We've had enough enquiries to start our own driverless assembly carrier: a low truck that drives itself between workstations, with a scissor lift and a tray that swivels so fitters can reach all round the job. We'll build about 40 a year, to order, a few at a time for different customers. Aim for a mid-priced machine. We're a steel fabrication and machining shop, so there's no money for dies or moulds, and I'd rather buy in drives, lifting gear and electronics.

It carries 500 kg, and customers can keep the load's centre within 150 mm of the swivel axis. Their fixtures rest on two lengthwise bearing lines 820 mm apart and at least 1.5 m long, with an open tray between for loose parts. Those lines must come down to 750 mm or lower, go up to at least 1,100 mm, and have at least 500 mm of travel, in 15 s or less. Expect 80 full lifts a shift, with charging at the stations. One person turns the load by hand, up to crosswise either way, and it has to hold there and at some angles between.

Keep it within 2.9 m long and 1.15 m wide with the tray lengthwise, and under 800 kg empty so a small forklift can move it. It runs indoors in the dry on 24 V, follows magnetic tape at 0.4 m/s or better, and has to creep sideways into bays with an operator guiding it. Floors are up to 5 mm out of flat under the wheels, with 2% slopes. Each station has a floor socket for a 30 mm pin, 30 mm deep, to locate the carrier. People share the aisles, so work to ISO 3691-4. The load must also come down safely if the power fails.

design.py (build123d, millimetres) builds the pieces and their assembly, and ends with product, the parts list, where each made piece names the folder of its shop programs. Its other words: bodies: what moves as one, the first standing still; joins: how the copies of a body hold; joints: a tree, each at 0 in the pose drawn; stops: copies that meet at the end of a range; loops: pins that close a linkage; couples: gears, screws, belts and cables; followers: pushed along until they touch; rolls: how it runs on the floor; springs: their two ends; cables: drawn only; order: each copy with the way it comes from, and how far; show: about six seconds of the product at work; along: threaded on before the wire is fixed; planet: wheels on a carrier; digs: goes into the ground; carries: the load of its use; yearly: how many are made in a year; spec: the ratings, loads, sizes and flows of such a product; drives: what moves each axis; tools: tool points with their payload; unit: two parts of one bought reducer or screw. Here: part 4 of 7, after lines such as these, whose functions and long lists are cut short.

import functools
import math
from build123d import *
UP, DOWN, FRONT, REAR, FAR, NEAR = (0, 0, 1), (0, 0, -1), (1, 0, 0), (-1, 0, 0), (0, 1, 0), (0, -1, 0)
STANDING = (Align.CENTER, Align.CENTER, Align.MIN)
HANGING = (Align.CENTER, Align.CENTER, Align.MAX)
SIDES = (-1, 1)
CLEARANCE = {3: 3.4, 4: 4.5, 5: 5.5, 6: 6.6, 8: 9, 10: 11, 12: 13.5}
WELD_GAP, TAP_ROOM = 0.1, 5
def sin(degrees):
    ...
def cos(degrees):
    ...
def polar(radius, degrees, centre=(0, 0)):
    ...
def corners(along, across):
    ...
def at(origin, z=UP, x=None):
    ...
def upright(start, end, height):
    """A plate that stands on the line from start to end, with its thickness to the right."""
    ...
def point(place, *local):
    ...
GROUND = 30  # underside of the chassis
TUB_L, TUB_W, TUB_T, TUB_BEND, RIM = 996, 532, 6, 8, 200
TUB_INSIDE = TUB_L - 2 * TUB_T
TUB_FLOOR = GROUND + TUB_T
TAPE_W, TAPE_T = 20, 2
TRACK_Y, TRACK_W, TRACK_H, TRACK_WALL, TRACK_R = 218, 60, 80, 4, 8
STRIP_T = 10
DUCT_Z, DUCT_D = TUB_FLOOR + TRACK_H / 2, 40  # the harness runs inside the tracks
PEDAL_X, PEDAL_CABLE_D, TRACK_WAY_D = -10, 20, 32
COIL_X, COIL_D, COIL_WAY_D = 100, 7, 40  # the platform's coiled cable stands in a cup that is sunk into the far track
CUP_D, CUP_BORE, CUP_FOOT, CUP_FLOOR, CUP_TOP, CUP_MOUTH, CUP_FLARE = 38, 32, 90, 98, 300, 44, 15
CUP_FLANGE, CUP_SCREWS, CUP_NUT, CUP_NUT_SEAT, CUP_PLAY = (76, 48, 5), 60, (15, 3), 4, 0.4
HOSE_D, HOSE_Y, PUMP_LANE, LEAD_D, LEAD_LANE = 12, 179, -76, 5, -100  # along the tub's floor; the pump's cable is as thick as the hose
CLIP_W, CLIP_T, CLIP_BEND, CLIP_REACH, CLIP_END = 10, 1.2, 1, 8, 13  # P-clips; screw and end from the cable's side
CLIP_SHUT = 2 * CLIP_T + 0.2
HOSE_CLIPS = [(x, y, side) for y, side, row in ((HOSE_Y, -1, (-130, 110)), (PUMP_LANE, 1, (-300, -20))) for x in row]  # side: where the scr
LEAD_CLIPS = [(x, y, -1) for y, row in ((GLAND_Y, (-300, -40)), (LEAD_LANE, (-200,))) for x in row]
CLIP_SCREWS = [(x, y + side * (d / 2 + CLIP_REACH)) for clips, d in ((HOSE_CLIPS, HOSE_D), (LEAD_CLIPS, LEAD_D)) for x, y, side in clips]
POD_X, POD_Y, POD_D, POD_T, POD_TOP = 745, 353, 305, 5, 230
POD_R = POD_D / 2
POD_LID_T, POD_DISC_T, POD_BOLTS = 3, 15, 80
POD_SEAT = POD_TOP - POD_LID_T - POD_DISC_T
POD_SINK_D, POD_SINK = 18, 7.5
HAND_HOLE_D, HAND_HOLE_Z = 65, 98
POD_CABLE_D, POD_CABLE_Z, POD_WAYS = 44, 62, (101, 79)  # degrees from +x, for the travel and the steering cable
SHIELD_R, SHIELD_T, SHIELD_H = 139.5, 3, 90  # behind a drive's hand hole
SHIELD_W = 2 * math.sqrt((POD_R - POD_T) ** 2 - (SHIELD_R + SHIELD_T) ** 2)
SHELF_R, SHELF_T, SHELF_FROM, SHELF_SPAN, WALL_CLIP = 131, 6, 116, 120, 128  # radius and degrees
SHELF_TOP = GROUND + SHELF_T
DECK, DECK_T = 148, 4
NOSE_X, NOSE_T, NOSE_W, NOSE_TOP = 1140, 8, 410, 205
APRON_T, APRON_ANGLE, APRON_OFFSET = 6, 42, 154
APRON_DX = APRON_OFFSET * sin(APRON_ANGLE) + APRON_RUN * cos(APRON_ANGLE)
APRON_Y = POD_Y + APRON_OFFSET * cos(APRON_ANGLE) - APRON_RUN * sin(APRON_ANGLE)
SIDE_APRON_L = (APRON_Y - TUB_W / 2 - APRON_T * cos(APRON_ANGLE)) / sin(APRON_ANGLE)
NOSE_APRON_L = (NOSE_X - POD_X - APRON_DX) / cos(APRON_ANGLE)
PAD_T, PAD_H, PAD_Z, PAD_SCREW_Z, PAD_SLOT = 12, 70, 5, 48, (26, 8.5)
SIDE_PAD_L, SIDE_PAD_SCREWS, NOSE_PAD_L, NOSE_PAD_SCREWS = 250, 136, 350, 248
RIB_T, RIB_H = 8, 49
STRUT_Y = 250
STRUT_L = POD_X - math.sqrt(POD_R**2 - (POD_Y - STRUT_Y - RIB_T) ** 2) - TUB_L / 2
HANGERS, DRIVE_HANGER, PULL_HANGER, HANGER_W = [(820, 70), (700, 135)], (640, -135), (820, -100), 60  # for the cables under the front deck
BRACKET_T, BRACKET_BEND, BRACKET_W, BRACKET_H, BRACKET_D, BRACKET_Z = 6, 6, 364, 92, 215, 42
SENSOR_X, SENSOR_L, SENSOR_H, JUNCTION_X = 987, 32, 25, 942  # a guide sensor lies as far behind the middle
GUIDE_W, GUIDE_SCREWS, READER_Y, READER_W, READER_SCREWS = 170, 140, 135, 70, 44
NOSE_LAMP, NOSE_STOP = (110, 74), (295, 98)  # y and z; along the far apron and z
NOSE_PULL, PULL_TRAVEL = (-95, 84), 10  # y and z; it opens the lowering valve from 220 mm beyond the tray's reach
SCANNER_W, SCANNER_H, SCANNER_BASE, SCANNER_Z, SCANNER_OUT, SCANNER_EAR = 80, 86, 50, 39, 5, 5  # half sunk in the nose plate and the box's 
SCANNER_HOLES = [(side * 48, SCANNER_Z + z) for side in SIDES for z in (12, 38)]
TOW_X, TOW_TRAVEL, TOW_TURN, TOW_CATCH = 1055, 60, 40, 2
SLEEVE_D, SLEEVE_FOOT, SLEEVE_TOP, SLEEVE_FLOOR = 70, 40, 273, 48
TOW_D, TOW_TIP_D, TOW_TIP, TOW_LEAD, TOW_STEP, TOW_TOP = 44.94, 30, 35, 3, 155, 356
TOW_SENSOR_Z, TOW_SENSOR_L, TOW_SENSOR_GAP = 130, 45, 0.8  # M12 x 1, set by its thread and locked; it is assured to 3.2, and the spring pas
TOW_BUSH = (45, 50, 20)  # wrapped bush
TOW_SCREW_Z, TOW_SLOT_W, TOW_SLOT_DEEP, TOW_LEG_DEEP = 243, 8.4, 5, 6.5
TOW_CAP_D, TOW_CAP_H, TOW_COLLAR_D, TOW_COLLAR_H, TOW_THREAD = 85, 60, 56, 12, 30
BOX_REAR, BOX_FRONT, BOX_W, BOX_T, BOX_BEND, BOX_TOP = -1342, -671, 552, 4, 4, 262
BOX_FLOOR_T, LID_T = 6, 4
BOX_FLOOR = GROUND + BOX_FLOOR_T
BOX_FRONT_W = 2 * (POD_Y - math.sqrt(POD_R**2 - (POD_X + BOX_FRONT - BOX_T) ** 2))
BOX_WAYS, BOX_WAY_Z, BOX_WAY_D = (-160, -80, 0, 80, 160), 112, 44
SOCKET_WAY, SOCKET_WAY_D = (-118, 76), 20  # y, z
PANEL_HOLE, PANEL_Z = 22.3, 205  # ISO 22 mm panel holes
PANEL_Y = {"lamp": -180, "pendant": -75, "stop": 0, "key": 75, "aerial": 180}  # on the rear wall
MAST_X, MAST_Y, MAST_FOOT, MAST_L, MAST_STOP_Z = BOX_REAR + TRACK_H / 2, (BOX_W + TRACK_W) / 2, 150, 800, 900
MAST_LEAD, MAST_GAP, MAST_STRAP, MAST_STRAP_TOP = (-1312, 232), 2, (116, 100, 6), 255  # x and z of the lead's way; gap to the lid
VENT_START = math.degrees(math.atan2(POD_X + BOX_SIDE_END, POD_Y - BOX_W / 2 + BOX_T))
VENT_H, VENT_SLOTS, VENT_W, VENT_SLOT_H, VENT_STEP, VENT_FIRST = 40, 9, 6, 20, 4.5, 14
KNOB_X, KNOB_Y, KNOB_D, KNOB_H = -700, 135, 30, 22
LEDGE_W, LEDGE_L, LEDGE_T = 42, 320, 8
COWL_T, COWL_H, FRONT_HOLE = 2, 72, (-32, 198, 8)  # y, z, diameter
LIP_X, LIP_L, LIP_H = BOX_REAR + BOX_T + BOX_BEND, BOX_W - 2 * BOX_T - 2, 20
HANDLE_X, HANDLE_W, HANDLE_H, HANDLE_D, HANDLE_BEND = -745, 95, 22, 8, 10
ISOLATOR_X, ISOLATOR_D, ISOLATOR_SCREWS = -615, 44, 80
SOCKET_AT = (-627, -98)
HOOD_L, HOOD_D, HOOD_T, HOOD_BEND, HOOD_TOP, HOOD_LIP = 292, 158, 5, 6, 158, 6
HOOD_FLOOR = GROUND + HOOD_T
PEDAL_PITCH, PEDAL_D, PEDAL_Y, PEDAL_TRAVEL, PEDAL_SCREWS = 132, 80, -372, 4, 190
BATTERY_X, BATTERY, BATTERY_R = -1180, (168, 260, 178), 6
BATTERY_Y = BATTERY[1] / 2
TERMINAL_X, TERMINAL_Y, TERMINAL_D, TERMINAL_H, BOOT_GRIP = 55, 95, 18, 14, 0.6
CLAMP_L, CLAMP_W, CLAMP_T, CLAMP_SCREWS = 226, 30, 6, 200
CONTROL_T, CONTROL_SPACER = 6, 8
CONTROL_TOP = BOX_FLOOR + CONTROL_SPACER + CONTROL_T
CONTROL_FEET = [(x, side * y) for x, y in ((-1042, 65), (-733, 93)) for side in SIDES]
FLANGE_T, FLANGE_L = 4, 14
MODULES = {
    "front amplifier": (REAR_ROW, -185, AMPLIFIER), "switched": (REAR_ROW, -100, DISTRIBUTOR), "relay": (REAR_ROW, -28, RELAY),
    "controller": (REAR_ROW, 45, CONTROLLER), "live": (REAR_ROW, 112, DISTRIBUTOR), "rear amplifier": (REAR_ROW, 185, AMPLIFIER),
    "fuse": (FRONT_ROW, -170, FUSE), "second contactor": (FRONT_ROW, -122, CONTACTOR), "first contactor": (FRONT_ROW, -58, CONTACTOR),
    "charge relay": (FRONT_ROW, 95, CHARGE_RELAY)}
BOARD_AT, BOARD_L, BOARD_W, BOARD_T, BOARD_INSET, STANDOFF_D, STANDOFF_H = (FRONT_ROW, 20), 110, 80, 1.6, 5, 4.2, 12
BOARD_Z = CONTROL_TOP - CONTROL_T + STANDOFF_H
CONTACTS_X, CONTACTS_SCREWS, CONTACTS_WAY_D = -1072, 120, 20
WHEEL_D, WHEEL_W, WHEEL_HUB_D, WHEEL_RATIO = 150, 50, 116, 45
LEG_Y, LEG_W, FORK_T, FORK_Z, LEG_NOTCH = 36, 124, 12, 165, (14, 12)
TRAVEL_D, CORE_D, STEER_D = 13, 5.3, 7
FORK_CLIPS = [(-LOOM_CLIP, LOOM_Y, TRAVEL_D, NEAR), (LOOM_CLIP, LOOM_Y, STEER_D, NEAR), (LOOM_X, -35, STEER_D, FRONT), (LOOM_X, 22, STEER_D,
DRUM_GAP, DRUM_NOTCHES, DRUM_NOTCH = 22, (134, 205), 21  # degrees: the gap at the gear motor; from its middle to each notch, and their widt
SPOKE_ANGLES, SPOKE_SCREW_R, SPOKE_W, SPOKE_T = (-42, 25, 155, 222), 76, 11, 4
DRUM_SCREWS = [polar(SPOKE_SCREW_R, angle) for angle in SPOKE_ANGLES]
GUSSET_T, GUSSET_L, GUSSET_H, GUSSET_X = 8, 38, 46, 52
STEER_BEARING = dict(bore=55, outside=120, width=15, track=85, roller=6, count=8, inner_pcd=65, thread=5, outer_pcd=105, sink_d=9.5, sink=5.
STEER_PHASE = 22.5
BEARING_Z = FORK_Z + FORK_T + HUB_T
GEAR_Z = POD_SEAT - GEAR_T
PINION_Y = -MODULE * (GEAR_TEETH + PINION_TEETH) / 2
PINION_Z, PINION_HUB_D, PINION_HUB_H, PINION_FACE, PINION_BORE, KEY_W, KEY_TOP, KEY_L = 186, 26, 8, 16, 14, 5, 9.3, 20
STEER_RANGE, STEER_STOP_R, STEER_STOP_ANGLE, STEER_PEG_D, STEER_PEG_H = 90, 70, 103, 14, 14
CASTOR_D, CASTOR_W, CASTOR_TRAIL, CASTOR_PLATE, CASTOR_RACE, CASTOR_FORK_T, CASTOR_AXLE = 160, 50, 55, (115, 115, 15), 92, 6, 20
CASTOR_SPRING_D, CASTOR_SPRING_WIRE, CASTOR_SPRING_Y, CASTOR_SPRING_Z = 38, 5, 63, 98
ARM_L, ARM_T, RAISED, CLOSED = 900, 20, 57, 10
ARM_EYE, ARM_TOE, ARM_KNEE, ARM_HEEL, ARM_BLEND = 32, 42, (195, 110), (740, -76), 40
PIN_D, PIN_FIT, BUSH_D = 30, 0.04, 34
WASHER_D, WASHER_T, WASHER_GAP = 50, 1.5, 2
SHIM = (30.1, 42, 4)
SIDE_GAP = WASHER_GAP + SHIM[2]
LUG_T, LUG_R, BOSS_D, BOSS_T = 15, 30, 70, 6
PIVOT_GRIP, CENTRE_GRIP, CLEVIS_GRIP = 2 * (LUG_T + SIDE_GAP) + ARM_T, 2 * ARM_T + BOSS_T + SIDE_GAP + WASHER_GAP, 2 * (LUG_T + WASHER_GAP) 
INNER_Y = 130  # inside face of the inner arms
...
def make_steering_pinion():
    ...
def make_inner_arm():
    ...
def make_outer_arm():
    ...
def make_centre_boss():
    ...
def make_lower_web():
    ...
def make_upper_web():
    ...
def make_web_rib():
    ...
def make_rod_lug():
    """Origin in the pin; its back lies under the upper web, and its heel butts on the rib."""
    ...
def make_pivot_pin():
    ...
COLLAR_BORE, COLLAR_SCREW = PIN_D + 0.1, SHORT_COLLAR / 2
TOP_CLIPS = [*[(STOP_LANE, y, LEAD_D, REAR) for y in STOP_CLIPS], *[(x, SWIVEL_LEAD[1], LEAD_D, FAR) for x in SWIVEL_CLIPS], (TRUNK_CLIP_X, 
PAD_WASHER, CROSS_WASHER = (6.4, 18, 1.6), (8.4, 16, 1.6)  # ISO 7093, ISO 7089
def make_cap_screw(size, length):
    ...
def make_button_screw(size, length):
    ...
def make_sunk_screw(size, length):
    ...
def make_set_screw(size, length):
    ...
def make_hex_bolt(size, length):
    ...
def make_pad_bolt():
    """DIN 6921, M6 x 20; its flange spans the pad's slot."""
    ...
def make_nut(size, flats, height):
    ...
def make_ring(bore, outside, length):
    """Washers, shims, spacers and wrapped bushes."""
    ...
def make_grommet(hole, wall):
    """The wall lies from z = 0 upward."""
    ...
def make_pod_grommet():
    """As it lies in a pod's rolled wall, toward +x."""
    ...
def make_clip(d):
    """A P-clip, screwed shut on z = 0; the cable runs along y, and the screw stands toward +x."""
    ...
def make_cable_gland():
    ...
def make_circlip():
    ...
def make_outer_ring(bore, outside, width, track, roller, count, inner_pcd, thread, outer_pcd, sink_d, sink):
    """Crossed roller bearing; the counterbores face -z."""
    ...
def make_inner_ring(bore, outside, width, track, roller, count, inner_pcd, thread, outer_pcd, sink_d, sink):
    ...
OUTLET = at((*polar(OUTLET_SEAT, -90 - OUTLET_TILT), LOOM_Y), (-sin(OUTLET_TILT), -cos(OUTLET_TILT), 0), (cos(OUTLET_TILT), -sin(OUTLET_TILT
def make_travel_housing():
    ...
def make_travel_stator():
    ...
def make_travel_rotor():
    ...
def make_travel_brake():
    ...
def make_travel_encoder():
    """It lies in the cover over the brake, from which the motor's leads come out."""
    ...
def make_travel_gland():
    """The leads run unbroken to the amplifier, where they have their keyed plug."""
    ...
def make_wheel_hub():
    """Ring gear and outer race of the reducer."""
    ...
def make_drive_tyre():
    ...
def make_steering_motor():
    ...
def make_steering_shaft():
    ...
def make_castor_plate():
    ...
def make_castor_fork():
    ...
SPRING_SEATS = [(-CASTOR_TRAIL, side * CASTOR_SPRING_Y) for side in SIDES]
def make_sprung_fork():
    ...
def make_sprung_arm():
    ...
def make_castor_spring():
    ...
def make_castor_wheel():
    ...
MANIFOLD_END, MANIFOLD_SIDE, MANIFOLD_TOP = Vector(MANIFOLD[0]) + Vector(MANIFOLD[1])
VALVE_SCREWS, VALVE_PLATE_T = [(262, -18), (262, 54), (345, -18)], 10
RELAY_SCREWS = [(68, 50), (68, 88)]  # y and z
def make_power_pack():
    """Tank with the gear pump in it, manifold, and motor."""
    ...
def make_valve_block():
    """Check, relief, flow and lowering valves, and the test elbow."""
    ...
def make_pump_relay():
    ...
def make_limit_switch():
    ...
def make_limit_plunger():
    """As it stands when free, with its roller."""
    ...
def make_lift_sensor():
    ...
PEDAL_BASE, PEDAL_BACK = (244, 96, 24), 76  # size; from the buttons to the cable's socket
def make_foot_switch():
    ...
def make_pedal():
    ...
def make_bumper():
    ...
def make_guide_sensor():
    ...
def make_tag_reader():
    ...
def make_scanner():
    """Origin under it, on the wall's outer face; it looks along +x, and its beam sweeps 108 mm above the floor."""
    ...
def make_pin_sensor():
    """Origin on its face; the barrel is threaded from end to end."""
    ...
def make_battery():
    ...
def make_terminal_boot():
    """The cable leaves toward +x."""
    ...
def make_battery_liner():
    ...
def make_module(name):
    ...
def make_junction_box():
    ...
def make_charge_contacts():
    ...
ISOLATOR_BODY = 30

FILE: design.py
def make_isolator():
    with BuildPart() as isolator:
        with BuildSketch():
            RectangleRounded(64, ISOLATOR_SCREWS + 18, 8)
        extrude(amount=10)
        Cylinder(ISOLATOR_D / 2, 18, align=STANDING)
        Cylinder(ISOLATOR_D / 2, ISOLATOR_BODY, align=HANGING)
        revolve(lathe_outline((0, 18), (12.1, 18), (12.1, 6.1), (24.2, 6.1), (24.2, -0.1), (0, -0.1)), Axis.Z, mode=Mode.SUBTRACT)
        with GridLocations(0, ISOLATOR_SCREWS, 1, 2):
            Hole(CLEARANCE[4] / 2)
    return isolator.part


def make_isolator_key():
    with BuildPart() as key:
        with Locations((0, 0, 18)):
            Cylinder(14, 6, align=STANDING)
            Box(10, 46, 16, align=STANDING)
        revolve(lathe_outline((0, 18), (12, 18), (12, 6), (24, 6), (24, 0), (0, 0)), Axis.Z)
    return key.part


PANEL_THREAD, PANEL_NECK = 22, 18


def panel_device(head, depth):
    """head: (diameter, z) corners in front of the panel; a neck M22 x 1.5 and the terminals lie behind it."""
    with BuildPart() as device:
        revolve(lathe_outline((0, -depth), (19, -depth), (19, -PANEL_NECK), (PANEL_THREAD, -PANEL_NECK), (PANEL_THREAD, 0), *head, (0, head[-1][1])), Axis.Z)
    return device.part


def make_stop_button():
    return panel_device([(29.5, 0), (29.5, 11), (18, 11), (18, 20), (40, 20), (40, 30), (34, 37), (20, 39)], 44)


def make_reset_button():
    return panel_device([(29.5, 0), (29.5, 11), (22, 11), (22, 12)], 44)


def make_brake_key():
    with BuildPart() as switch:
        add(panel_device([(30, 0), (30, 9), (19, 9), (19, 12)], 44))
        with Locations((0, 0, 12)):
            Box(22, 2.5, 26, align=STANDING)
    return switch.part


def make_warning_lamp():
    return panel_device([(45, 0), (45, 30), (38, 42), (20, 47)], 30)


def make_aerial():
    return panel_device([(50, 0), (50, 14), (42, 22)], 24)


def make_capped_socket():
    return panel_device([(34, 0), (34, 4), (30, 7)], 30)


PULL_FACE, PULL_STEM, PULL_COLLAR, PULL_DEPTH = 6, 8, -24, 44


def make_lowering_pull():
    with BuildPart() as pull:
        add(panel_device([(29.5, 0), (29.5, PULL_FACE)], PULL_DEPTH))
        bore, pocket, roof = PULL_STEM + 0.1, PULL_STEM + 4.1, PULL_COLLAR + 3 + PULL_TRAVEL
        revolve(lathe_outline((0, PULL_FACE), (bore, PULL_FACE), (bore, roof), (pocket, roof), (pocket, PULL_COLLAR), (0, PULL_COLLAR)), Axis.Z, mode=Mode.SUBTRACT)
    return pull.part


def make_lowering_knob():
    with BuildPart() as knob:
        revolve(lathe_outline((0, PULL_COLLAR), (PULL_STEM + 4, PULL_COLLAR), (PULL_STEM + 4, PULL_COLLAR + 3), (PULL_STEM, PULL_COLLAR + 3), (PULL_STEM, 8), (14, 8),
                              (14, 26), (32, 28), (32, 34), (26, 38), (0, 38)), Axis.Z)
    return knob.part


def make_lid_knob():
    with BuildPart() as knob:
        Cylinder(KNOB_D / 2, KNOB_H, align=STANDING)
        fillet(knob.edges().sort_by(Axis.Z)[-1], 9)
        Cylinder(8 / 2, 12, align=HANGING)
    return knob.part


def make_hook_tape():
    with BuildPart() as tape:
        with BuildSketch():
            RectangleRounded(TUB_L + 2 * TAPE_T, TUB_W + 2 * TAPE_T, TAPE_T)
            Rectangle(TUB_L, TUB_W, mode=Mode.SUBTRACT)
        extrude(amount=TAPE_W)
    return tape.part


def cloth_tube(levels):
    """Through (length, width, z) rectangles."""
    with BuildPart() as tube:
        for inset, mode in ((0, Mode.ADD), (2 * SKIRT_CLOTH, Mode.SUBTRACT)):
            for length, width, z in levels:
                with BuildSketch(Plane.XY.offset(z)):
                    Rectangle(length - inset, width - inset)
            loft(ruled=True, mode=mode)
    return tube.part


PLEATS_END = -SKIRT_DROP - SKIRT_PLEATS * SKIRT_PITCH


def skirt_seam():
    """The flat strip in which collar and pleats are sewn together."""
    with BuildSketch(Plane.XY.offset(-SKIRT_DROP)) as seam:
        for inset, mode in ((2 * SKIRT_DEPTH + 1, Mode.ADD), (2 * (SKIRT_DEPTH + SKIRT_SEAM), Mode.SUBTRACT)):
            Rectangle(SKIRT_L - inset, SKIRT_W - inset, mode=mode)
    return seam.sketch


def make_skirt_collar():
    """Origin on the platform's top."""
    snug = (TUB_L + 2 * SKIRT_CLOTH, TUB_W + 2 * SKIRT_CLOTH)
    with BuildPart() as collar:
        add(cloth_tube([(*snug, BAND_H / 2 - BAND_DROP), (*snug, -BAND_DROP - BAND_H / 2 - 2), (SKIRT_L - 30, SKIRT_W - 22, 20 - SKIRT_DROP),
            (SKIRT_L - 2 * SKIRT_DEPTH, SKIRT_W - 2 * SKIRT_DEPTH, -SKIRT_DROP)]))
        extrude(skirt_seam(), SKIRT_CLOTH, UP)
        with Locations(*[at((x, 0, -BAND_DROP), NEAR) for x in SIDE_BAND_SCREWS], *[at((0, y, -BAND_DROP), FRONT) for y in END_BAND_SCREWS]):
            Hole(CLEARANCE[6] / 2, TUB_L)
        with Locations(at((SIDE_STOP_X, 0, -BAND_DROP), NEAR)):
            Hole(PANEL_HOLE / 2, TUB_L)
        with Locations(at((RESET_X, snug[1] / 2, -BAND_DROP), FAR)):
            Hole(PANEL_HOLE / 2, SKIRT_CLOTH)
    return collar.part


def make_skirt_pleats():
    """Gathered under the platform; in service it is let down 650 mm to the hook tape on the tub's rim."""
    folds = [(2 * SKIRT_DEPTH * (1 - k % 2), -SKIRT_DROP - k * SKIRT_PITCH / 2) for k in range(2 * SKIRT_PLEATS + 1)]
    with BuildPart() as pleats:
        add(cloth_tube([(SKIRT_L - inset, SKIRT_W - inset, z) for inset, z in folds]))
        extrude(skirt_seam(), SKIRT_CLOTH, DOWN)
    return pleats.part


def make_skirt_hem():
    """Its opening meets the hook tape all round; the corner tabs pull it off."""
    with BuildPart() as hem:
        with BuildSketch(Plane.XY.offset(PLEATS_END)):
            Rectangle(SKIRT_L - 4, SKIRT_W - 4)
            with Locations(*[Location((x, y), 45 if x * y > 0 else -45) for x, y in corners(SKIRT_L - HEM_TAB[1], SKIRT_W - HEM_TAB[1])]):
                RectangleRounded(*HEM_TAB, 4)
            Rectangle(TUB_L + 2 * (TAPE_T + HEM_PLAY), TUB_W + 2 * (TAPE_T + HEM_PLAY), mode=Mode.SUBTRACT)
        extrude(amount=-SKIRT_HEM)
    return hem.part


def make_lever_grip():
    with BuildPart() as grip:
        Cylinder(GRIP_D / 2, GRIP_L, align=STANDING)
        fillet(grip.edges().sort_by(Axis.Z)[-1], 6)
        Box(TANG_W + GLUE_GAP, LEVER_T + GLUE_GAP, LEVER_TANG, align=STANDING, mode=Mode.SUBTRACT)
    return grip.part


def make_bridge():
    with BuildPart() as bridge:
        with BuildSketch(Plane.XZ) as arch:
            Rectangle(BRIDGE_SCREWS + BRIDGE_LEG, BRIDGE_H, align=(Align.CENTER, Align.MIN))
            fillet(arch.vertices().group_by(Axis.Y)[-1], 5)
            Rectangle(BRIDGE_SCREWS - BRIDGE_LEG, BRIDGE_H - BRIDGE_BAR, align=(Align.CENTER, Align.MIN), mode=Mode.SUBTRACT)
        extrude(amount=BRIDGE_W / 2, both=True)
        with GridLocations(BRIDGE_SCREWS, 0, 2, 1):
            Cylinder(6 / 2, 16, align=STANDING, mode=Mode.SUBTRACT)
    return bridge.part


def make_profile_cap():
    with BuildPart() as cap:
        with BuildSketch():
            RectangleRounded(2 * PROFILE, PROFILE, PROFILE_R)
        extrude(amount=CAP_T)
        with GridLocations(PROFILE, 0, 2, 1):
            Cylinder(PROFILE_CORE / 2 + PUSH_FIT, 10, align=HANGING)
    return cap.part


def make_mast_plug():
    with BuildPart() as plug:
        with BuildSketch():
            RectangleRounded(TRACK_H, TRACK_W, TRACK_R)
        extrude(amount=CAP_T)
        with BuildSketch():
            RectangleRounded(TRACK_H - 2 * (TRACK_WALL - PUSH_FIT), TRACK_W - 2 * (TRACK_WALL - PUSH_FIT), TRACK_R - TRACK_WALL)
        extrude(amount=-12)
    return plug.part


def make_rail_cap():
    with BuildPart() as cap:
        extrude(d_section(RAIL_RIM, RAIL_RIM), 1.5, UP)
        extrude(d_section(RAIL_WALL - PUSH_FIT, RAIL_FLOOR - PUSH_FIT), 14, DOWN)
    return cap.part


def make_corner_bracket():
    """Its heel runs along y; one leg lies along +x, the other stands up."""
    with BuildPart() as bracket:
        with BuildSketch(Plane.XZ):
            Polygon((0, 0), (ANGLE_LEG, 0), (ANGLE_LEG, ANGLE_T), (ANGLE_T, ANGLE_LEG), (0, ANGLE_LEG), align=None)
        extrude(amount=ANGLE_W / 2, both=True)
        with Locations((ANGLE_T, 0, ANGLE_T)):
            Box(ANGLE_LEG, ANGLE_W - 6, ANGLE_LEG, align=(Align.MIN, Align.CENTER, Align.MIN), mode=Mode.SUBTRACT)
        with Locations((ANGLE_HOLE, 0, 0), at((0, 0, ANGLE_HOLE), FRONT)):
            Hole(CLEARANCE[6] / 2, ANGLE_T)
    return bracket.part


# ---------------------------------------------------------------- places

HERE, TURNED, FLIPPED = Location(), Rot(0, 0, 180), Rot(180, 0, 0)
ENDS = (HERE, TURNED)


def pair(start, thickness):
    """Where two like plates begin, one on each side of the middle."""
    return (start, -start - thickness)


def lug_starts(arm):
    return [z for start in (arm - SIDE_GAP - LUG_T, arm + ARM_T + SIDE_GAP) for z in pair(start, LUG_T)]


def washer_starts(arm):
    return [z for start in (arm - WASHER_GAP, arm + ARM_T) for z in pair(start + (WASHER_GAP - WASHER_T) / 2, WASHER_T)]


def shim_starts(arm):
    return [z for start in (arm - SIDE_GAP, arm + ARM_T + WASHER_GAP) for z in pair(start, SHIM[2])]


def outward(place, distance):
    """Two places on the z axis of a place, each looking away from the middle."""
    return [place * at((0, 0, side * distance), (0, 0, side), FRONT) for side in (1, -1)]


def clip_top(place, d):
    """Where a P-clip's screw or nut bears."""
    return place * Pos(d / 2 + CLIP_REACH, 0, CLIP_SHUT)


def apron_place(start, end, i, j):
    line = [(i * x, j * y) for x, y in (start, end)]
    return upright(*(line if i == j else line[::-1]), GROUND)


PODS = [Location((x * POD_X, y * POD_Y), 90 + 90 * y) for x, y in ((1, -1), (-1, 1), (-1, -1), (1, 1))]
DRIVES, CASTORS = PODS[:2], [Pos(pod.position) for pod in PODS[2:]]
WHEELS = [unit * at((0, 0, WHEEL_D / 2), FAR, FRONT) for unit in DRIVES]
GEAR_MOTORS = [unit * Pos(0, PINION_Y, FORK_Z) for unit in DRIVES]
PINIONS = [unit * Location((0, PINION_Y, PINION_Z), 90) for unit in DRIVES]
CASTOR_WHEELS = [unit * at((-CASTOR_TRAIL, 0, CASTOR_D / 2), FAR) for unit in CASTORS]
SHELVES = [unit * Location((0, 0, GROUND), start) for unit in DRIVES for start in (SHELF_FROM, 180 - SHELF_FROM - SHELF_SPAN)]
POD_EYES = [unit * Location((0, 0, POD_CABLE_Z), angle) for unit in DRIVES for angle in POD_WAYS]
FORK_CLIP_PLACES = [(unit * at((x, y, FORK_Z), DOWN, toward), d) for unit in DRIVES for x, y, d, toward in FORK_CLIPS]

WALL_CLIP_PLACES = [(unit * at((*polar(POD_R - POD_T - WELD_GAP, angle), SHELF_TOP + CLIP_T + d / 2), (-cos(angle), -sin(angle), 0), UP), d)
                    for unit in DRIVES for angle, d in WALL_CLIPS]
SIDE_CORNER, NOSE_CORNER = (POD_X - APRON_DX, APRON_Y), (POD_X + APRON_DX, APRON_Y)
PLAIN_APRONS, SIDE_APRONS = [[apron_place(polar(-SIDE_APRON_L, APRON_ANGLE, SIDE_CORNER), SIDE_CORNER, end, side) for side in SIDES] for end in (1, -1)]
NOSE_APRONS = [apron_place(NOSE_CORNER, polar(NOSE_APRON_L, -APRON_ANGLE, NOSE_CORNER), 1, side) for side in SIDES]
SIDE_PADS, NOSE_PADS = [[place * Pos(length / 2, PAD_Z - GROUND, -PAD_T) for place in aprons]
    for aprons, length in ((SIDE_APRONS, SIDE_APRON_L), (NOSE_APRONS, NOSE_APRON_L))]
PAD_BOLTS = [pad * at((side * screws / 2, PAD_SCREW_Z - PAD_Z, 0), DOWN)
    for pads, screws in ((SIDE_PADS, SIDE_PAD_SCREWS), (NOSE_PADS, NOSE_PAD_SCREWS)) for pad in pads for side in SIDES]
RIBS = [upright(start, end, DECK) * Pos(0, 0, -RIB_T / 2) for start, end in RIB_LINES]
PANEL = {name: at((BOX_REAR, y, PANEL_Z), REAR) for name, y in PANEL_Y.items()}
SCANNERS = [Pos(NOSE_X + NOSE_T, 0, SCANNER_Z), Location((BOX_REAR, 0, SCANNER_Z), 180)]
SCANNER_SCREWS = [place * at((SCANNER_EAR, y, z - SCANNER_Z), FRONT) for place in SCANNERS for y, z in SCANNER_HOLES]
BOOTS = [Location((BATTERY_X + TERMINAL_X, side * (BATTERY_Y + end * TERMINAL_Y), BOX_FLOOR + BATTERY[2]), 0 if end > 0 else -90 * side)
         for side in SIDES for end in (1, -1)]
TUB_EYES = [end * at((TUB_INSIDE / 2, y, z), FRONT) for end in ENDS for y, z in TUB_WAYS]
HANGER_EYES = [at((x, y, DUCT_Z), FRONT, FAR) for x, y in (*HANGERS, DRIVE_HANGER, PULL_HANGER)]
CHARGE_SOCKET, PANEL_NUT_H = Pos(*SOCKET_AT, DECK), 3
PACK, TOW = Pos(0, 0, TUB_FLOOR), Pos(TOW_X, 0, 0)
TOW_SENSOR, TOW_NUT = [TOW * at((-radius, 0, TOW_SENSOR_Z), REAR) for radius in (TOW_D / 2 + TOW_SENSOR_GAP, SLEEVE_D / 2)]
PULL = at((NOSE_X + NOSE_T, *NOSE_PULL), FRONT)
PEDALS = [Pos(PEDAL_X + side * PEDAL_PITCH / 2, PEDAL_Y, HOOD_FLOOR + PEDAL_BASE[2]) for side in SIDES]

INNER, OUTER = inner_frame(RAISED), outer_frame(RAISED)
BASE_PIVOT, TOP_PIVOT, CENTRE_PIVOT = at((PIVOT_X, 0, PIVOT_Z), NEAR, FRONT), at((PIVOT_X, 0, TOP_Z), NEAR, FRONT), OUTER * Pos(ARM_L / 2, 0, 0)
LOWER_AXLE, UPPER_AXLE, KNEE = OUTER * Pos(ARM_L, 0, 0), INNER * Pos(ARM_L, 0, 0), INNER * Location(ARM_KNEE, EDGE_ANGLE)
BARREL_PIVOT, ROD_PIVOT, RAM = OUTER * Pos(*BASE_PIN, 0), INNER * Pos(*ROD_PIN, 0), cylinder_span(RAISED).normalized()
CYLINDER = at(BARREL_PIVOT.position, tuple(RAM), (RAM.Z, 0, -RAM.X))
BUSHED = ((BASE_PIVOT, INNER_Y), (TOP_PIVOT, OUTER_Y), (CENTRE_PIVOT, OUTER_Y))
PINS = [*outward(BASE_PIVOT, INNER_Y - SIDE_GAP - LUG_T), *outward(TOP_PIVOT, OUTER_Y - SIDE_GAP - LUG_T),
        *[pivot * Pos(0, 0, -CLEVIS_GRIP / 2) for pivot in (BARREL_PIVOT, ROD_PIVOT)], *[place * Pos(0, 0, CENTRE_GRIP) * FLIPPED for place in outward(CENTRE_PIVOT, INNER_Y)]]
GRIPS = [*[PIVOT_GRIP] * 4, *[CLEVIS_GRIP] * 2, *[CENTRE_GRIP] * 2]
PIVOT_SHIMS = [pivot * Pos(0, 0, z) for (pivot, y), count in zip(BUSHED, (4, 4, 2)) for z in shim_starts(y)[:count]]
ROLLERS = [*outward(LOWER_AXLE, ROLLER_Y), *outward(UPPER_AXLE, ROLLER_Y)]
SHORT_COLLARS, LONG_COLLARS = outward(LOWER_AXLE, OUTER_Y + ARM_T), outward(UPPER_AXLE, INNER_Y + ARM_T)
COLLAR_SCREWS = [collar * at(((PIN_D - PIN_FIT) / 2 + 8, 0, length - COLLAR_SCREW), FRONT)
    for collars, length in ((SHORT_COLLARS, SHORT_COLLAR), (LONG_COLLARS, LONG_COLLAR)) for collar in collars]
POSTS = [(x, side * GUARD_Y) for side in SIDES for x in GUARD_POSTS]
UPPER_TRACK = TOP_Z + ROLLER_D / 2
UPPER_GUARD = UPPER_TRACK - POST_H - GUARD_H

TOP, UNDER_TOP = Pos(0, 0, PLATFORM), PLATFORM - PLATFORM_T
SWIVELLED, TRAY = Location((0, 0, PLATFORM), SWIVEL), Location((0, 0, TRAY_Z), SWIVEL)
LEVER, PLUNGER = TOP * Pos(*LEVER_AT, LEVER_Z), TOP * at((INDEX_D / 2, 0, LOCK_Z), FRONT, UP)
LEVER_STOP = point(Location(LEVER_AT, -LEVER_SWING), (LEVER_W + STOP_D) / 2, LEVER_STOP_R, 0)[:2]
DAMPERS = [TOP * Rot(0, 0, STRIKER_ANGLE + side * SWIVEL_RANGE) * at((STRIKER_R, side * STRIKER / 2, DAMPER_Z), (0, -side, 0), (side, 0, 0)) for side in SIDES]
DAMPER_BACK = DAMPER_BRACKET_AT + DAMPER_BRACKET[2]
SIDE_BANDS = [TOP * at((0, side * (TUB_W / 2 + SKIRT_CLOTH), -BAND_DROP), (0, side, 0), FRONT) for side in (1, -1)]
END_BANDS = [TOP * end * at((TUB_L / 2 + SKIRT_CLOTH, 0, -BAND_DROP), FRONT, FAR) for end in ENDS]
BAND_SCREWS = [band * Pos(x, 0, BAND_T) for bands, screws in ((SIDE_BANDS, SIDE_BAND_SCREWS), (END_BANDS, END_BAND_SCREWS)) for band in bands for x in screws]
STOPS = [PANEL["stop"], NOSE_APRONS[1] * at((NOSE_STOP[0], NOSE_STOP[1] - GROUND, 0), DOWN), *[band * Pos(SIDE_STOP_X, 0, BAND_T) for band in SIDE_BANDS]]
LAMPS = [PANEL["lamp"], at((NOSE_X + NOSE_T, *NOSE_LAMP), FRONT)]
RESET = SIDE_BANDS[0] * Pos(RESET_X, 0, BAND_T)
MAST_STOP = at((BOX_REAR, MAST_Y, MAST_STOP_Z), REAR)
MAST_NUT = MAST_STOP * Pos(0, 0, -TRACK_WALL - PANEL_NUT_H)
PANEL_NUTS = [place * Pos(0, 0, -wall - PANEL_NUT_H) for places, wall in (
    (PANEL.values(), BOX_T), ([CHARGE_SOCKET], DECK_T), (STOPS[1:2], APRON_T), ([LAMPS[1], PULL], NOSE_T), ([*STOPS[2:], RESET], BAND_T + SKIRT_CLOTH + PLATFORM_T))
    for place in places]
JUNCTIONS = {"nose": Location((JUNCTION_X, 0, BRACKET_Z + BRACKET_T), 90), "top": at((TOP_JUNCTION_X, TRACK_Y, UNDER_TOP), DOWN)}
TOP_CLIP_PLACES = [(at((x, y, UNDER_TOP), DOWN, toward), d) for x, y, d, toward in TOP_CLIPS]
TRAY_ENDS = [TRAY * end for end in ENDS]
TRIM_LINES = [TRAY * Pos(0, side * (TRAY_W - TRAY_T) / 2, TRAY_H) for side in (1, -1)]
END_TRIMS = [end * at(((TRAY_L + TRAY_T) / 2, 0, END_DIP), (0, -side * sin(END_SLOPE), cos(END_SLOPE)), (0, side * cos(END_SLOPE), sin(END_SLOPE))) * Pos(1, 0,
    0) for end in TRAY_ENDS for side in SIDES]
CROSS_FIXINGS = [end * Location((ARM_X + x, y), 90) for end in TRAY_ENDS for x, y in CROSS_BOLTS]
SLUNG = TRAY * Pos(0, 0, -STRAP_T)  # the cross profiles' top
POST_FEET = [SLUNG * Pos(x, y, 0) for x, y in corners(2 * ARM_X, 2 * RAIL_Y)]
RAIL_FIXINGS = [foot * Pos(side * PROFILE / 2, 0, 0) for foot in POST_FEET for side in SIDES]
POST_FIXINGS = [foot * at((side * PROFILE, 0, RAIL_POST_H - POST_SCREW_DROP), (side, 0, 0), UP) for foot in POST_FEET for side in SIDES]
RAILS = [SLUNG * Pos(0, side * RAIL_Y, RAIL_POST_H) for side in SIDES]
RAIL_STOPS = [rail * Pos(side * RAIL_STOP_X, 0, 0) for rail in RAILS for side in SIDES]
CORNER_BRACKETS = [SLUNG * Location((i * ARM_X + slot * PROFILE / 2, j * (RAIL_Y - PROFILE / 2)), -90 * j) for j in SIDES for i in SIDES for slot in SIDES]
BRACKET_FIXINGS = [bracket * face for face in (Pos(ANGLE_HOLE, 0, 0), at((0, 0, ANGLE_HOLE), FRONT, UP)) for bracket in CORNER_BRACKETS]


if __name__ == "__main__":
    pod_shell, pod_disc, pod_top, guard_post, pivot_pin, circlip = make_pod_shell(), make_pod_disc(), make_pod_top(), make_guard_post(), make_pivot_pin(), make_circlip()
    steering_gear, steering_pinion, inner_arm, outer_arm = make_steering_gear(), make_steering_pinion(), make_inner_arm(), make_outer_arm()
    assembly = Compound(children=[
        Pos(0, 0, GROUND) * make_tub(),  # Tub-1
        *[end * at((TUB_INSIDE / 2, 0, GROUND), FRONT, FAR) * make_tub_end() for end in ENDS],  # Tub end
        Pos(0, -TRACK_Y, DUCT_Z) * make_track_tube(),  # Track tube-1
        Pos(0, TRACK_Y, DUCT_Z) * make_cup_track(),  # Cup track-1
        Pos(-TUB_INSIDE / 2, TRACK_W / 2 - TRACK_Y, TRACK_TOP) * FLIPPED * make_lower_strip(),  # Lower strip-1
        Pos(-TUB_INSIDE / 2, TRACK_Y - TRACK_W / 2, TRACK_TOP - STRIP_T) * make_cup_strip(),  # Cup strip-1
        *[at((x, y, z), toward) * guard_post for z, toward in ((TRACK_TOP, UP), (UPPER_TRACK, DOWN)) for x, y in POSTS],  # Guard post
        *[Pos(0, side * GUARD_Y, z) * make_guard_bar() for z in (GUARD_TOP - GUARD_H / 2, UPPER_GUARD + GUARD_H / 2) for side in SIDES],  # Guard bar
        *[Pos(x, y, GUARD_TOP) * make_hex_bolt(10, 30) for x, y in POSTS],  # Guard bolt
        *[Pos(SERVICE_X[1], side * GUARD_Y, GUARD_TOP) * make_service_pin() for side in SIDES],  # Service pin
        *[BASE_PIVOT * Pos(0, 0, z) * make_base_lug() for z in lug_starts(INNER_Y)],  # Base lug
        Pos(0, 0, RIM - TAPE_W - 2) * make_hook_tape(),  # Hook tape-1
        *[pod * Pos(0, 0, GROUND) * pod_shell for pod in PODS],  # Pod shell
        *[pod * Pos(0, 0, POD_SEAT) * pod_disc for pod in PODS],  # Pod disc
        *[pod * Pos(0, 0, POD_TOP - POD_LID_T) * pod_top for pod in PODS],  # Pod top
        *[unit * at((-SHIELD_W / 2, -SHIELD_R, HAND_HOLE_Z - SHIELD_H / 2), NEAR, FRONT) * make_pod_shield() for unit in DRIVES],  # Pod shield
        *[place * make_cable_shelf() for place in SHELVES],  # Cable shelf
        *[pod * Pos(x, y, POD_SEAT + POD_DISC_T - POD_SINK) * make_cap_screw(10, 20) for pod in PODS for x, y in corners(POD_BOLTS, POD_BOLTS)],  # Pod screw
        Pos(0, 0, DECK - DECK_T) * make_front_deck(),  # Front deck-1
        Pos(0, 0, DECK - DECK_T) * make_rear_deck(),  # Rear deck-1
        *[place * make_plain_apron() for place in PLAIN_APRONS],  # Plain apron
        *[place * make_side_apron() for place in SIDE_APRONS],  # Side apron
        NOSE_APRONS[0] * make_nose_apron(),  # Nose apron-1
        NOSE_APRONS[1] * make_stop_apron(),  # Stop apron-1
        *[at((x, y, GROUND), NEAR, FRONT) * make_pod_strut() for x in pair(TUB_L / 2, STRUT_L) for y in (-STRUT_Y, STRUT_Y + RIB_T)],  # Pod strut
        *[place * make_cable_hanger() for place in HANGER_EYES],  # Cable hanger
        *[place * make_grommet(DUCT_D, TUB_T) for place in (*TUB_EYES, *HANGER_EYES)],  # Tub grommet
        *[place * make_pod_grommet() for place in POD_EYES],  # Pod grommet
        Pos(COIL_X, TRACK_Y, 0) * make_coil_cup(),  # Coil cup-1
        at((COIL_X, TRACK_Y, CUP_FOOT), DOWN) * make_cable_gland(),  # Cable gland-1
        Pos(COIL_X, TRACK_Y, CUP_FOOT + CUP_NUT_SEAT) * make_nut(12, *CUP_NUT),  # Gland nut-1
        *[Pos(COIL_X + side * CUP_SCREWS / 2, TRACK_Y, TRACK_TOP + CUP_FLANGE[2]) * make_cap_screw(4, 14) for side in SIDES],  # Cup screw
        at((PEDAL_X, -TUB_W / 2, DUCT_Z), FAR) * make_grommet(PEDAL_CABLE_D, TUB_T),  # Pedal grommet-1
        *[at((BOX_FRONT, y, BOX_WAY_Z), REAR) * make_grommet(BOX_WAY_D, BOX_T) for y in BOX_WAYS],  # Box grommet
        *[place * make_grommet(SOCKET_WAY_D, BOX_T) for place in (at((BOX_FRONT, *SOCKET_WAY), REAR), at((MAST_LEAD[0], BOX_W / 2, MAST_LEAD[1]), NEAR))],  # Socket grommet
        *[place * make_side_pad() for place in SIDE_PADS],  # Side pad
        *[place * make_nose_pad() for place in NOSE_PADS],  # Nose pad
        *[place * make_ring(*PAD_WASHER) for place in PAD_BOLTS],  # Pad washer
        *[place * Pos(0, 0, PAD_WASHER[2]) * make_pad_bolt() for place in PAD_BOLTS],  # Pad bolt
        at((NOSE_X, 0, 0), FRONT, FAR) * make_nose_plate(),  # Nose plate-1
        RIBS[0] * make_cross_rib(),  # Cross rib-1
        RIBS[1] * make_centre_rib(),  # Centre rib-1
        RIBS[2] * make_nose_rib(),  # Nose rib-1
        *[place * make_brace_rib() for place in RIBS[3:]],  # Brace rib
        Pos(NOSE_X + NOSE_T, 0, NOSE_TOP) * make_bumper(),  # Bumper-1
        *[at((NOSE_X, y, z), REAR) * make_hex_bolt(8, 20) for y, z in BUMPER_HOLES],  # Bumper bolt
        Pos(NOSE_X, 0, BRACKET_Z) * make_sensor_bracket(),  # Sensor bracket-1
        *[at((NOSE_X + NOSE_T, y, z), FRONT) * make_button_screw(6, 14) for y, z in BRACKET_HOLES],  # Bracket screw
        *[Pos(x, 0, z) * make_guide_sensor() for x, z in ((SENSOR_X, BRACKET_Z), (-SENSOR_X, CONTROL_TOP - CONTROL_T))],  # Guide sensor
        *[Pos(x, y, CONTROL_TOP) * make_sunk_screw(5, 12) for x, y in GUIDE_HOLES],  # Guide screw
        Pos(SENSOR_X, READER_Y, BRACKET_Z) * make_tag_reader(),  # Tag reader-1
        *[Pos(SENSOR_X, y, BRACKET_Z + BRACKET_T) * make_cap_screw(5, 12) for y in SENSOR_SCREWS],  # Sensor screw
        *[place * make_junction_box() for place in JUNCTIONS.values()],  # Junction box
        *[place * Pos(x, 0, FLANGE_T) * make_cap_screw(5, 10) for place in JUNCTIONS.values() for x in JUNCTION_SCREWS],  # Junction screw
        *[place * make_scanner() for place in SCANNERS],  # Safety scanner
        *[place * make_cap_screw(4, 10) for place in SCANNER_SCREWS],  # Scanner screw
        TOW * make_pin_sleeve(),  # Pin sleeve-1
        TOW * Pos(0, 0, SLEEVE_TOP - TOW_BUSH[2]) * make_ring(*TOW_BUSH),  # Pin bush-1
        TOW * Pos(0, 0, SLEEVE_FLOOR) * make_pin_spring(),  # Pin spring-1
        TOW * make_front_pin(),  # Front pin-1
        TOW * Pos(0, 0, TOW_TOP) * make_pin_cap(),  # Pin cap-1
        TOW * Pos(0, 0, TOW_TOP + TOW_CAP_H) * make_sunk_screw(12, 80),  # Cap screw-1
        TOW * at((0, -SLEEVE_D / 2, TOW_SCREW_Z), NEAR) * make_button_screw(8, 16),  # Pin stop screw-1
        TOW_SENSOR * make_pin_sensor(),  # Pin sensor-1
        TOW_NUT * make_nut(12, 18, 6),  # Sensor nut-1
        PULL * make_lowering_pull(),  # Lowering pull-1
        PULL * make_lowering_knob(),  # Lowering knob-1
        Pos(PEDAL_X - HOOD_L / 2 - HOOD_LIP, -TUB_W / 2 - HOOD_D - HOOD_LIP, GROUND) * make_hood_floor(),  # Hood floor-1
        Pos(PEDAL_X, -(TUB_W + HOOD_D) / 2, HOOD_TOP) * FLIPPED * make_hood(),  # Hood-1
        Pos(PEDAL_X, PEDAL_Y, HOOD_FLOOR) * make_foot_switch(),  # Foot switch-1
        *[place * make_pedal() for place in PEDALS],  # Pedal
        *[at((PEDAL_X + side * PEDAL_SCREWS / 2, PEDAL_Y, GROUND), DOWN) * make_cap_screw(5, 10) for side in SIDES],  # Foot switch screw

        Pos(0, 0, GROUND) * make_box_shell(),  # Box shell-1
        Pos(MAST_X, MAST_Y, MAST_FOOT) * make_stop_mast(),  # Stop mast-1
        at((BOX_REAR, MAST_Y + TRACK_W / 2 - TRACK_R - MAST_STRAP[0], MAST_STRAP_TOP), REAR) * make_mast_strap(),  # Mast strap-1
        Pos(MAST_X, MAST_Y, MAST_FOOT + MAST_L) * make_mast_plug(),  # Mast plug-1
        upright((BOX_FRONT - BOX_T, -BOX_FRONT_W / 2), (BOX_FRONT - BOX_T, BOX_FRONT_W / 2), GROUND) * make_box_front(),  # Box front-1
        Location((BOX_FRONT, 0, BOX_TOP - COWL_H), -90) * make_vent_cowl(),  # Vent cowl-1
        Pos(0, 0, GROUND) * make_box_floor(),  # Box floor-1
        *[Pos(0, 0, BOX_TOP - VENT_H / 2) * side * Location((-POD_X, POD_Y), VENT_START - 90) * make_vent_strip() for side in (HERE, FLIPPED)],  # Vent strip
        Pos(BOX_FRONT - BOX_T - LEDGE_W, -LEDGE_L / 2, BOX_TOP - LEDGE_T) * make_lid_ledge(),  # Lid ledge-1
        Pos(0, 0, BOX_TOP) * make_lid(),  # Lid-1
        Pos(HANDLE_X, 0, BOX_TOP) * make_lid_handle(),  # Lid handle-1
        at((LIP_X, -LIP_L / 2, BOX_TOP - LIP_H), FRONT, FAR) * make_lid_lip(),  # Lid lip-1
        *[Pos(KNOB_X, side * KNOB_Y, BOX_TOP + LID_T) * make_lid_knob() for side in SIDES],  # Lid knob
        Pos(BATTERY_X, 0, BOX_FLOOR) * make_battery_frame(),  # Battery frame-1
        Pos(BATTERY_X, 0, BOX_FLOOR) * make_battery_liner(),  # Battery liner-1
        *[Pos(BATTERY_X, side * BATTERY_Y, BOX_FLOOR) * make_battery() for side in SIDES],  # Battery
        *[place * make_terminal_boot() for place in BOOTS],  # Terminal boot
        *[Pos(BATTERY_X - CLAMP_L / 2, side * BATTERY_Y - CLAMP_W / 2, BOX_FLOOR + BATTERY[2]) * make_battery_clamp() for side in SIDES],  # Battery clamp
        *[Pos(x, y, BOX_FLOOR + BATTERY[2] + CLAMP_T) * make_cap_screw(8, 190) for x, y in CLAMP_HOLES],  # Battery screw
        Pos(CONTACTS_X, 0, GROUND) * make_charge_contacts(),  # Charge contacts-1
        *[Pos(x, y, BOX_FLOOR) * make_cap_screw(6, 16) for x, y in CONTACTS_HOLES],  # Contact screw
        *[Pos(x, y, BOX_FLOOR) * make_ring(6.4, 12, CONTROL_SPACER) for x, y in CONTROL_FEET],  # Plate spacer
        Pos(0, 0, CONTROL_TOP - CONTROL_T) * make_control_plate(),  # Control plate-1
        *[Pos(x, y, CONTROL_TOP) * make_cap_screw(6, 20) for x, y in CONTROL_FEET],  # Plate screw
        *[Pos(*MODULES[name][:2], CONTROL_TOP) * make_module(name) for name in ("front amplifier", "rear amplifier")],  # Servo amplifier
        Pos(*MODULES["controller"][:2], CONTROL_TOP) * make_module("controller"),  # Vehicle controller-1
        Pos(*MODULES["relay"][:2], CONTROL_TOP) * make_module("relay"),  # Safety relay-1
        *[Pos(*MODULES[name][:2], CONTROL_TOP) * make_module(name) for name in ("first contactor", "second contactor")],  # Main contactor
        Pos(*MODULES["fuse"][:2], CONTROL_TOP) * make_module("fuse"),  # Main fuse-1
        *[Pos(*MODULES[name][:2], CONTROL_TOP) * make_module(name) for name in ("switched", "live")],  # Distributor
        Pos(*MODULES["charge relay"][:2], CONTROL_TOP) * make_module("charge relay"),  # Charge relay-1
        *[Pos(x, y, CONTROL_TOP + FLANGE_T) * make_cap_screw(5, 10) for x, y in MODULE_HOLES],  # Module screw
        *[Pos(x, y, BOARD_Z - STANDOFF_H) * make_ring(3, STANDOFF_D, STANDOFF_H) for x, y in STANDOFF_HOLES],  # Standoff
        Pos(*BOARD_AT, BOARD_Z) * make_lift_board(),  # Lift board-1
        *[Pos(x, y, BOARD_Z + BOARD_T) * make_button_screw(3, 6) for x, y in STANDOFF_HOLES],  # Board screw
        Pos(ISOLATOR_X, 0, DECK) * make_isolator(),  # Isolator-1
        Pos(ISOLATOR_X, 0, DECK) * make_isolator_key(),  # Isolator key-1
        *[Pos(ISOLATOR_X, side * ISOLATOR_SCREWS / 2, DECK + 10) * make_cap_screw(4, 14) for side in SIDES],  # Isolator screw
        *[place * make_stop_button() for place in (*STOPS, MAST_STOP)],  # Stop button
        *[place * make_warning_lamp() for place in LAMPS],  # Warning lamp
        RESET * make_reset_button(),  # Reset button-1
        PANEL["pendant"] * make_capped_socket(),  # Pendant socket-1
        PANEL["key"] * make_brake_key(),  # Brake key-1
        PANEL["aerial"] * make_aerial(),  # Aerial-1
        CHARGE_SOCKET * make_capped_socket(),  # Charge socket-1
        *[place * make_nut(PANEL_THREAD, 27, PANEL_NUT_H) for place in (*PANEL_NUTS, MAST_NUT)],  # Panel nut

        *[unit * Pos(0, 0, GEAR_Z) * steering_gear for unit in DRIVES],  # Steering gear
        *[unit * Location((0, 0, BEARING_Z), STEER_PHASE) * make_outer_ring(**STEER_BEARING) for unit in DRIVES],  # Steering outer ring
        *[unit * Location((0, 0, BEARING_Z), STEER_PHASE) * make_inner_ring(**STEER_BEARING) for unit in DRIVES],  # Steering inner ring
        *[unit * at((x, y, BEARING_Z + STEER_BEARING["sink"]), DOWN) * make_cap_screw(5, 20) for unit in DRIVES for x, y in GEAR_HOLES],  # Gear screw

        *[unit * at((x, y, GEAR_Z), DOWN) * make_cap_screw(8, 12) for unit in DRIVES for x, y in STEER_STOPS],  # Steering stop
        *[unit * Pos(0, 0, FORK_Z + FORK_T) * make_steering_hub() for unit in DRIVES],  # Steering hub
        *[unit * Pos(0, 0, FORK_Z) * make_fork_plate() for unit in DRIVES],  # Fork plate
        *[unit * at((0, LEG_Y, WHEEL_D / 2), FAR, REAR) * make_fork_leg() for unit in DRIVES],  # Fork leg
        *[unit * at((x, LEG_Y + FORK_T, FORK_Z), FRONT, FAR) * make_fork_gusset() for unit in DRIVES for x in pair(GUSSET_X, GUSSET_T)],  # Fork gusset
        *[unit * Pos(0, STEER_STOP_R, FORK_Z + FORK_T) * make_steering_peg() for unit in DRIVES],  # Steering peg
        *[unit * at((x, y, FORK_Z), DOWN) * make_cap_screw(5, 25) for unit in DRIVES for x, y in HUB_HOLES],  # Fork screw
        *[wheel * make_travel_housing() for wheel in WHEELS],  # Travel housing
        *[wheel * make_travel_stator() for wheel in WHEELS],  # Travel stator
        *[wheel * make_travel_rotor() for wheel in WHEELS],  # Travel rotor
        *[wheel * make_travel_brake() for wheel in WHEELS],  # Travel brake
        *[wheel * make_travel_encoder() for wheel in WHEELS],  # Travel encoder
        *[wheel * OUTLET * make_travel_gland() for wheel in WHEELS],  # Travel gland
        *[wheel * make_wheel_hub() for wheel in WHEELS],  # Wheel hub
        *[wheel * make_drive_tyre() for wheel in WHEELS],  # Drive tyre
        *[wheel * Pos(x, y, LEG_Y + FORK_T) * make_cap_screw(6, 20) for wheel in WHEELS for x, y in MOTOR_HOLES],  # Travel screw
        *[place * make_steering_motor() for place in GEAR_MOTORS],  # Steering motor
        *[place * make_steering_shaft() for place in GEAR_MOTORS],  # Steering shaft
        *[place * Pos(x, y, FORK_T) * make_cap_screw(5, 20) for place in GEAR_MOTORS for x, y in STEER_MOTOR_HOLES],  # Steering motor screw
        *[place * steering_pinion for place in PINIONS],  # Steering pinion
        *[place * at((0, PINION_BORE / 2 + 5.99, PINION_HUB_H / 2), FAR) * make_set_screw(4, 6) for place in PINIONS],  # Pinion screw
        *[place * make_clip(d) for place, d in (*FORK_CLIP_PLACES, *WALL_CLIP_PLACES) if d == TRAVEL_D],  # Travel clip
        *[place * make_clip(d) for place, d in (*FORK_CLIP_PLACES, *WALL_CLIP_PLACES) if d == STEER_D],  # Steering clip
        *[clip_top(*clip) * make_cap_screw(4, 10) for clip in FORK_CLIP_PLACES],  # Fork clip screw
        *[clip_top(*clip) * make_cap_screw(4, 8) for clip in WALL_CLIP_PLACES],  # Wall clip screw
        *[unit * Rot(0, 0, DRUM_GAP / 2 - 90) * make_cable_drum() for unit in DRIVES],  # Cable drum
        *[unit * Location((0, 0, FORK_Z - SPOKE_T), angle) * make_drum_spoke() for unit in DRIVES for angle in SPOKE_ANGLES],  # Drum spoke
        *[unit * at((x, y, FORK_Z - SPOKE_T), DOWN) * make_cap_screw(4, 14) for unit in DRIVES for x, y in DRUM_SCREWS],  # Drum screw
        CASTORS[0] * make_castor_plate(),  # Castor plate-1
        CASTORS[0] * make_castor_fork(),  # Castor fork-1
        CASTOR_WHEELS[0] * make_castor_wheel(),  # Castor wheel-1
        CASTORS[1] * make_castor_plate(),  # Sprung plate-1
        CASTORS[1] * make_sprung_fork(),  # Sprung fork-1
        CASTORS[1] * make_sprung_arm(),  # Sprung arm-1
        *[CASTORS[1] * Pos(x, y, CASTOR_SPRING_Z) * make_castor_spring() for x, y in SPRING_SEATS],  # Castor spring
        CASTOR_WHEELS[1] * make_castor_wheel(),  # Sprung wheel-1

        PACK * make_power_pack(),  # Power pack-1
        PACK * make_valve_block(),  # Valve block-1
        PACK * make_pump_relay(),  # Pump relay-1
        *[PACK * Pos(x, y, MANIFOLD_TOP + VALVE_PLATE_T) * make_cap_screw(6, 20) for x, y in VALVE_SCREWS],  # Valve screw
        *[PACK * at((MANIFOLD_END + VALVE_PLATE_T, y, z), FRONT) * make_cap_screw(6, 20) for y, z in RELAY_SCREWS],  # Relay screw
        *[at((x, y, GROUND), DOWN) * make_hex_bolt(10, 20) for x, y in PACK_SCREWS],  # Pack bolt
        *[Pos(x, LIMIT_Y, TUB_FLOOR) * make_limit_switch() for x in LIMIT_X],  # Limit switch
        *[Pos(x, LIMIT_Y, TUB_FLOOR - pressed) * make_limit_plunger() for x, pressed in zip(LIMIT_X, LIMIT_PRESSED)],  # Limit plunger
        *[Pos(x + side * LIMIT_SCREWS / 2, LIMIT_Y, TUB_FLOOR + FLANGE_T) * make_cap_screw(5, 10) for x in LIMIT_X for side in SIDES],  # Limit screw
        Pos(*LOW_AT, TUB_FLOOR) * make_lift_sensor(),  # Lift sensor-1
        *[Pos(x, y, TUB_FLOOR + FLANGE_T) * make_cap_screw(5, 10) for x, y in LOW_HOLES],  # Lift sensor screw
        *[Location((x, y, TUB_FLOOR), 90 * side) * make_clip(HOSE_D) for x, y, side in HOSE_CLIPS],  # Hose clip
        *[Location((x, y, TUB_FLOOR), 90 * side) * make_clip(LEAD_D) for x, y, side in LEAD_CLIPS],  # Lead clip
        *[Pos(x, y, TUB_FLOOR + CLIP_SHUT) * make_cap_screw(4, 8) for x, y in CLIP_SCREWS],  # Clip screw

        *[INNER * Pos(0, 0, z) * inner_arm for z in pair(INNER_Y, ARM_T)],  # Inner arm
        *[INNER * Pos(ARM_L / 2, 0, z) * make_centre_boss() for z in pair(INNER_Y + ARM_T, BOSS_T)],  # Centre boss
        KNEE * at((LOWER_WEB_FROM, 0, -INNER_Y), NEAR, FRONT) * make_lower_web(),  # Lower web-1
        KNEE * at((UPPER_WEB_FROM, 0, 0), NEAR, FRONT) * make_upper_web(),  # Upper web-1
        KNEE * at((ROD_ALONG - CLEVIS_HEEL - WEB_RIB_T, -UPPER_WEB_T, -INNER_Y), NEAR, FRONT) * make_web_rib(),  # Web rib-1
        *[ROD_PIVOT * Location((0, 0, z), EDGE_ANGLE) * make_rod_lug() for z in pair(CLEVIS_Y, LUG_T)],  # Rod lug
        *[OUTER * Pos(0, 0, z) * outer_arm for z in pair(OUTER_Y, ARM_T)],  # Outer arm
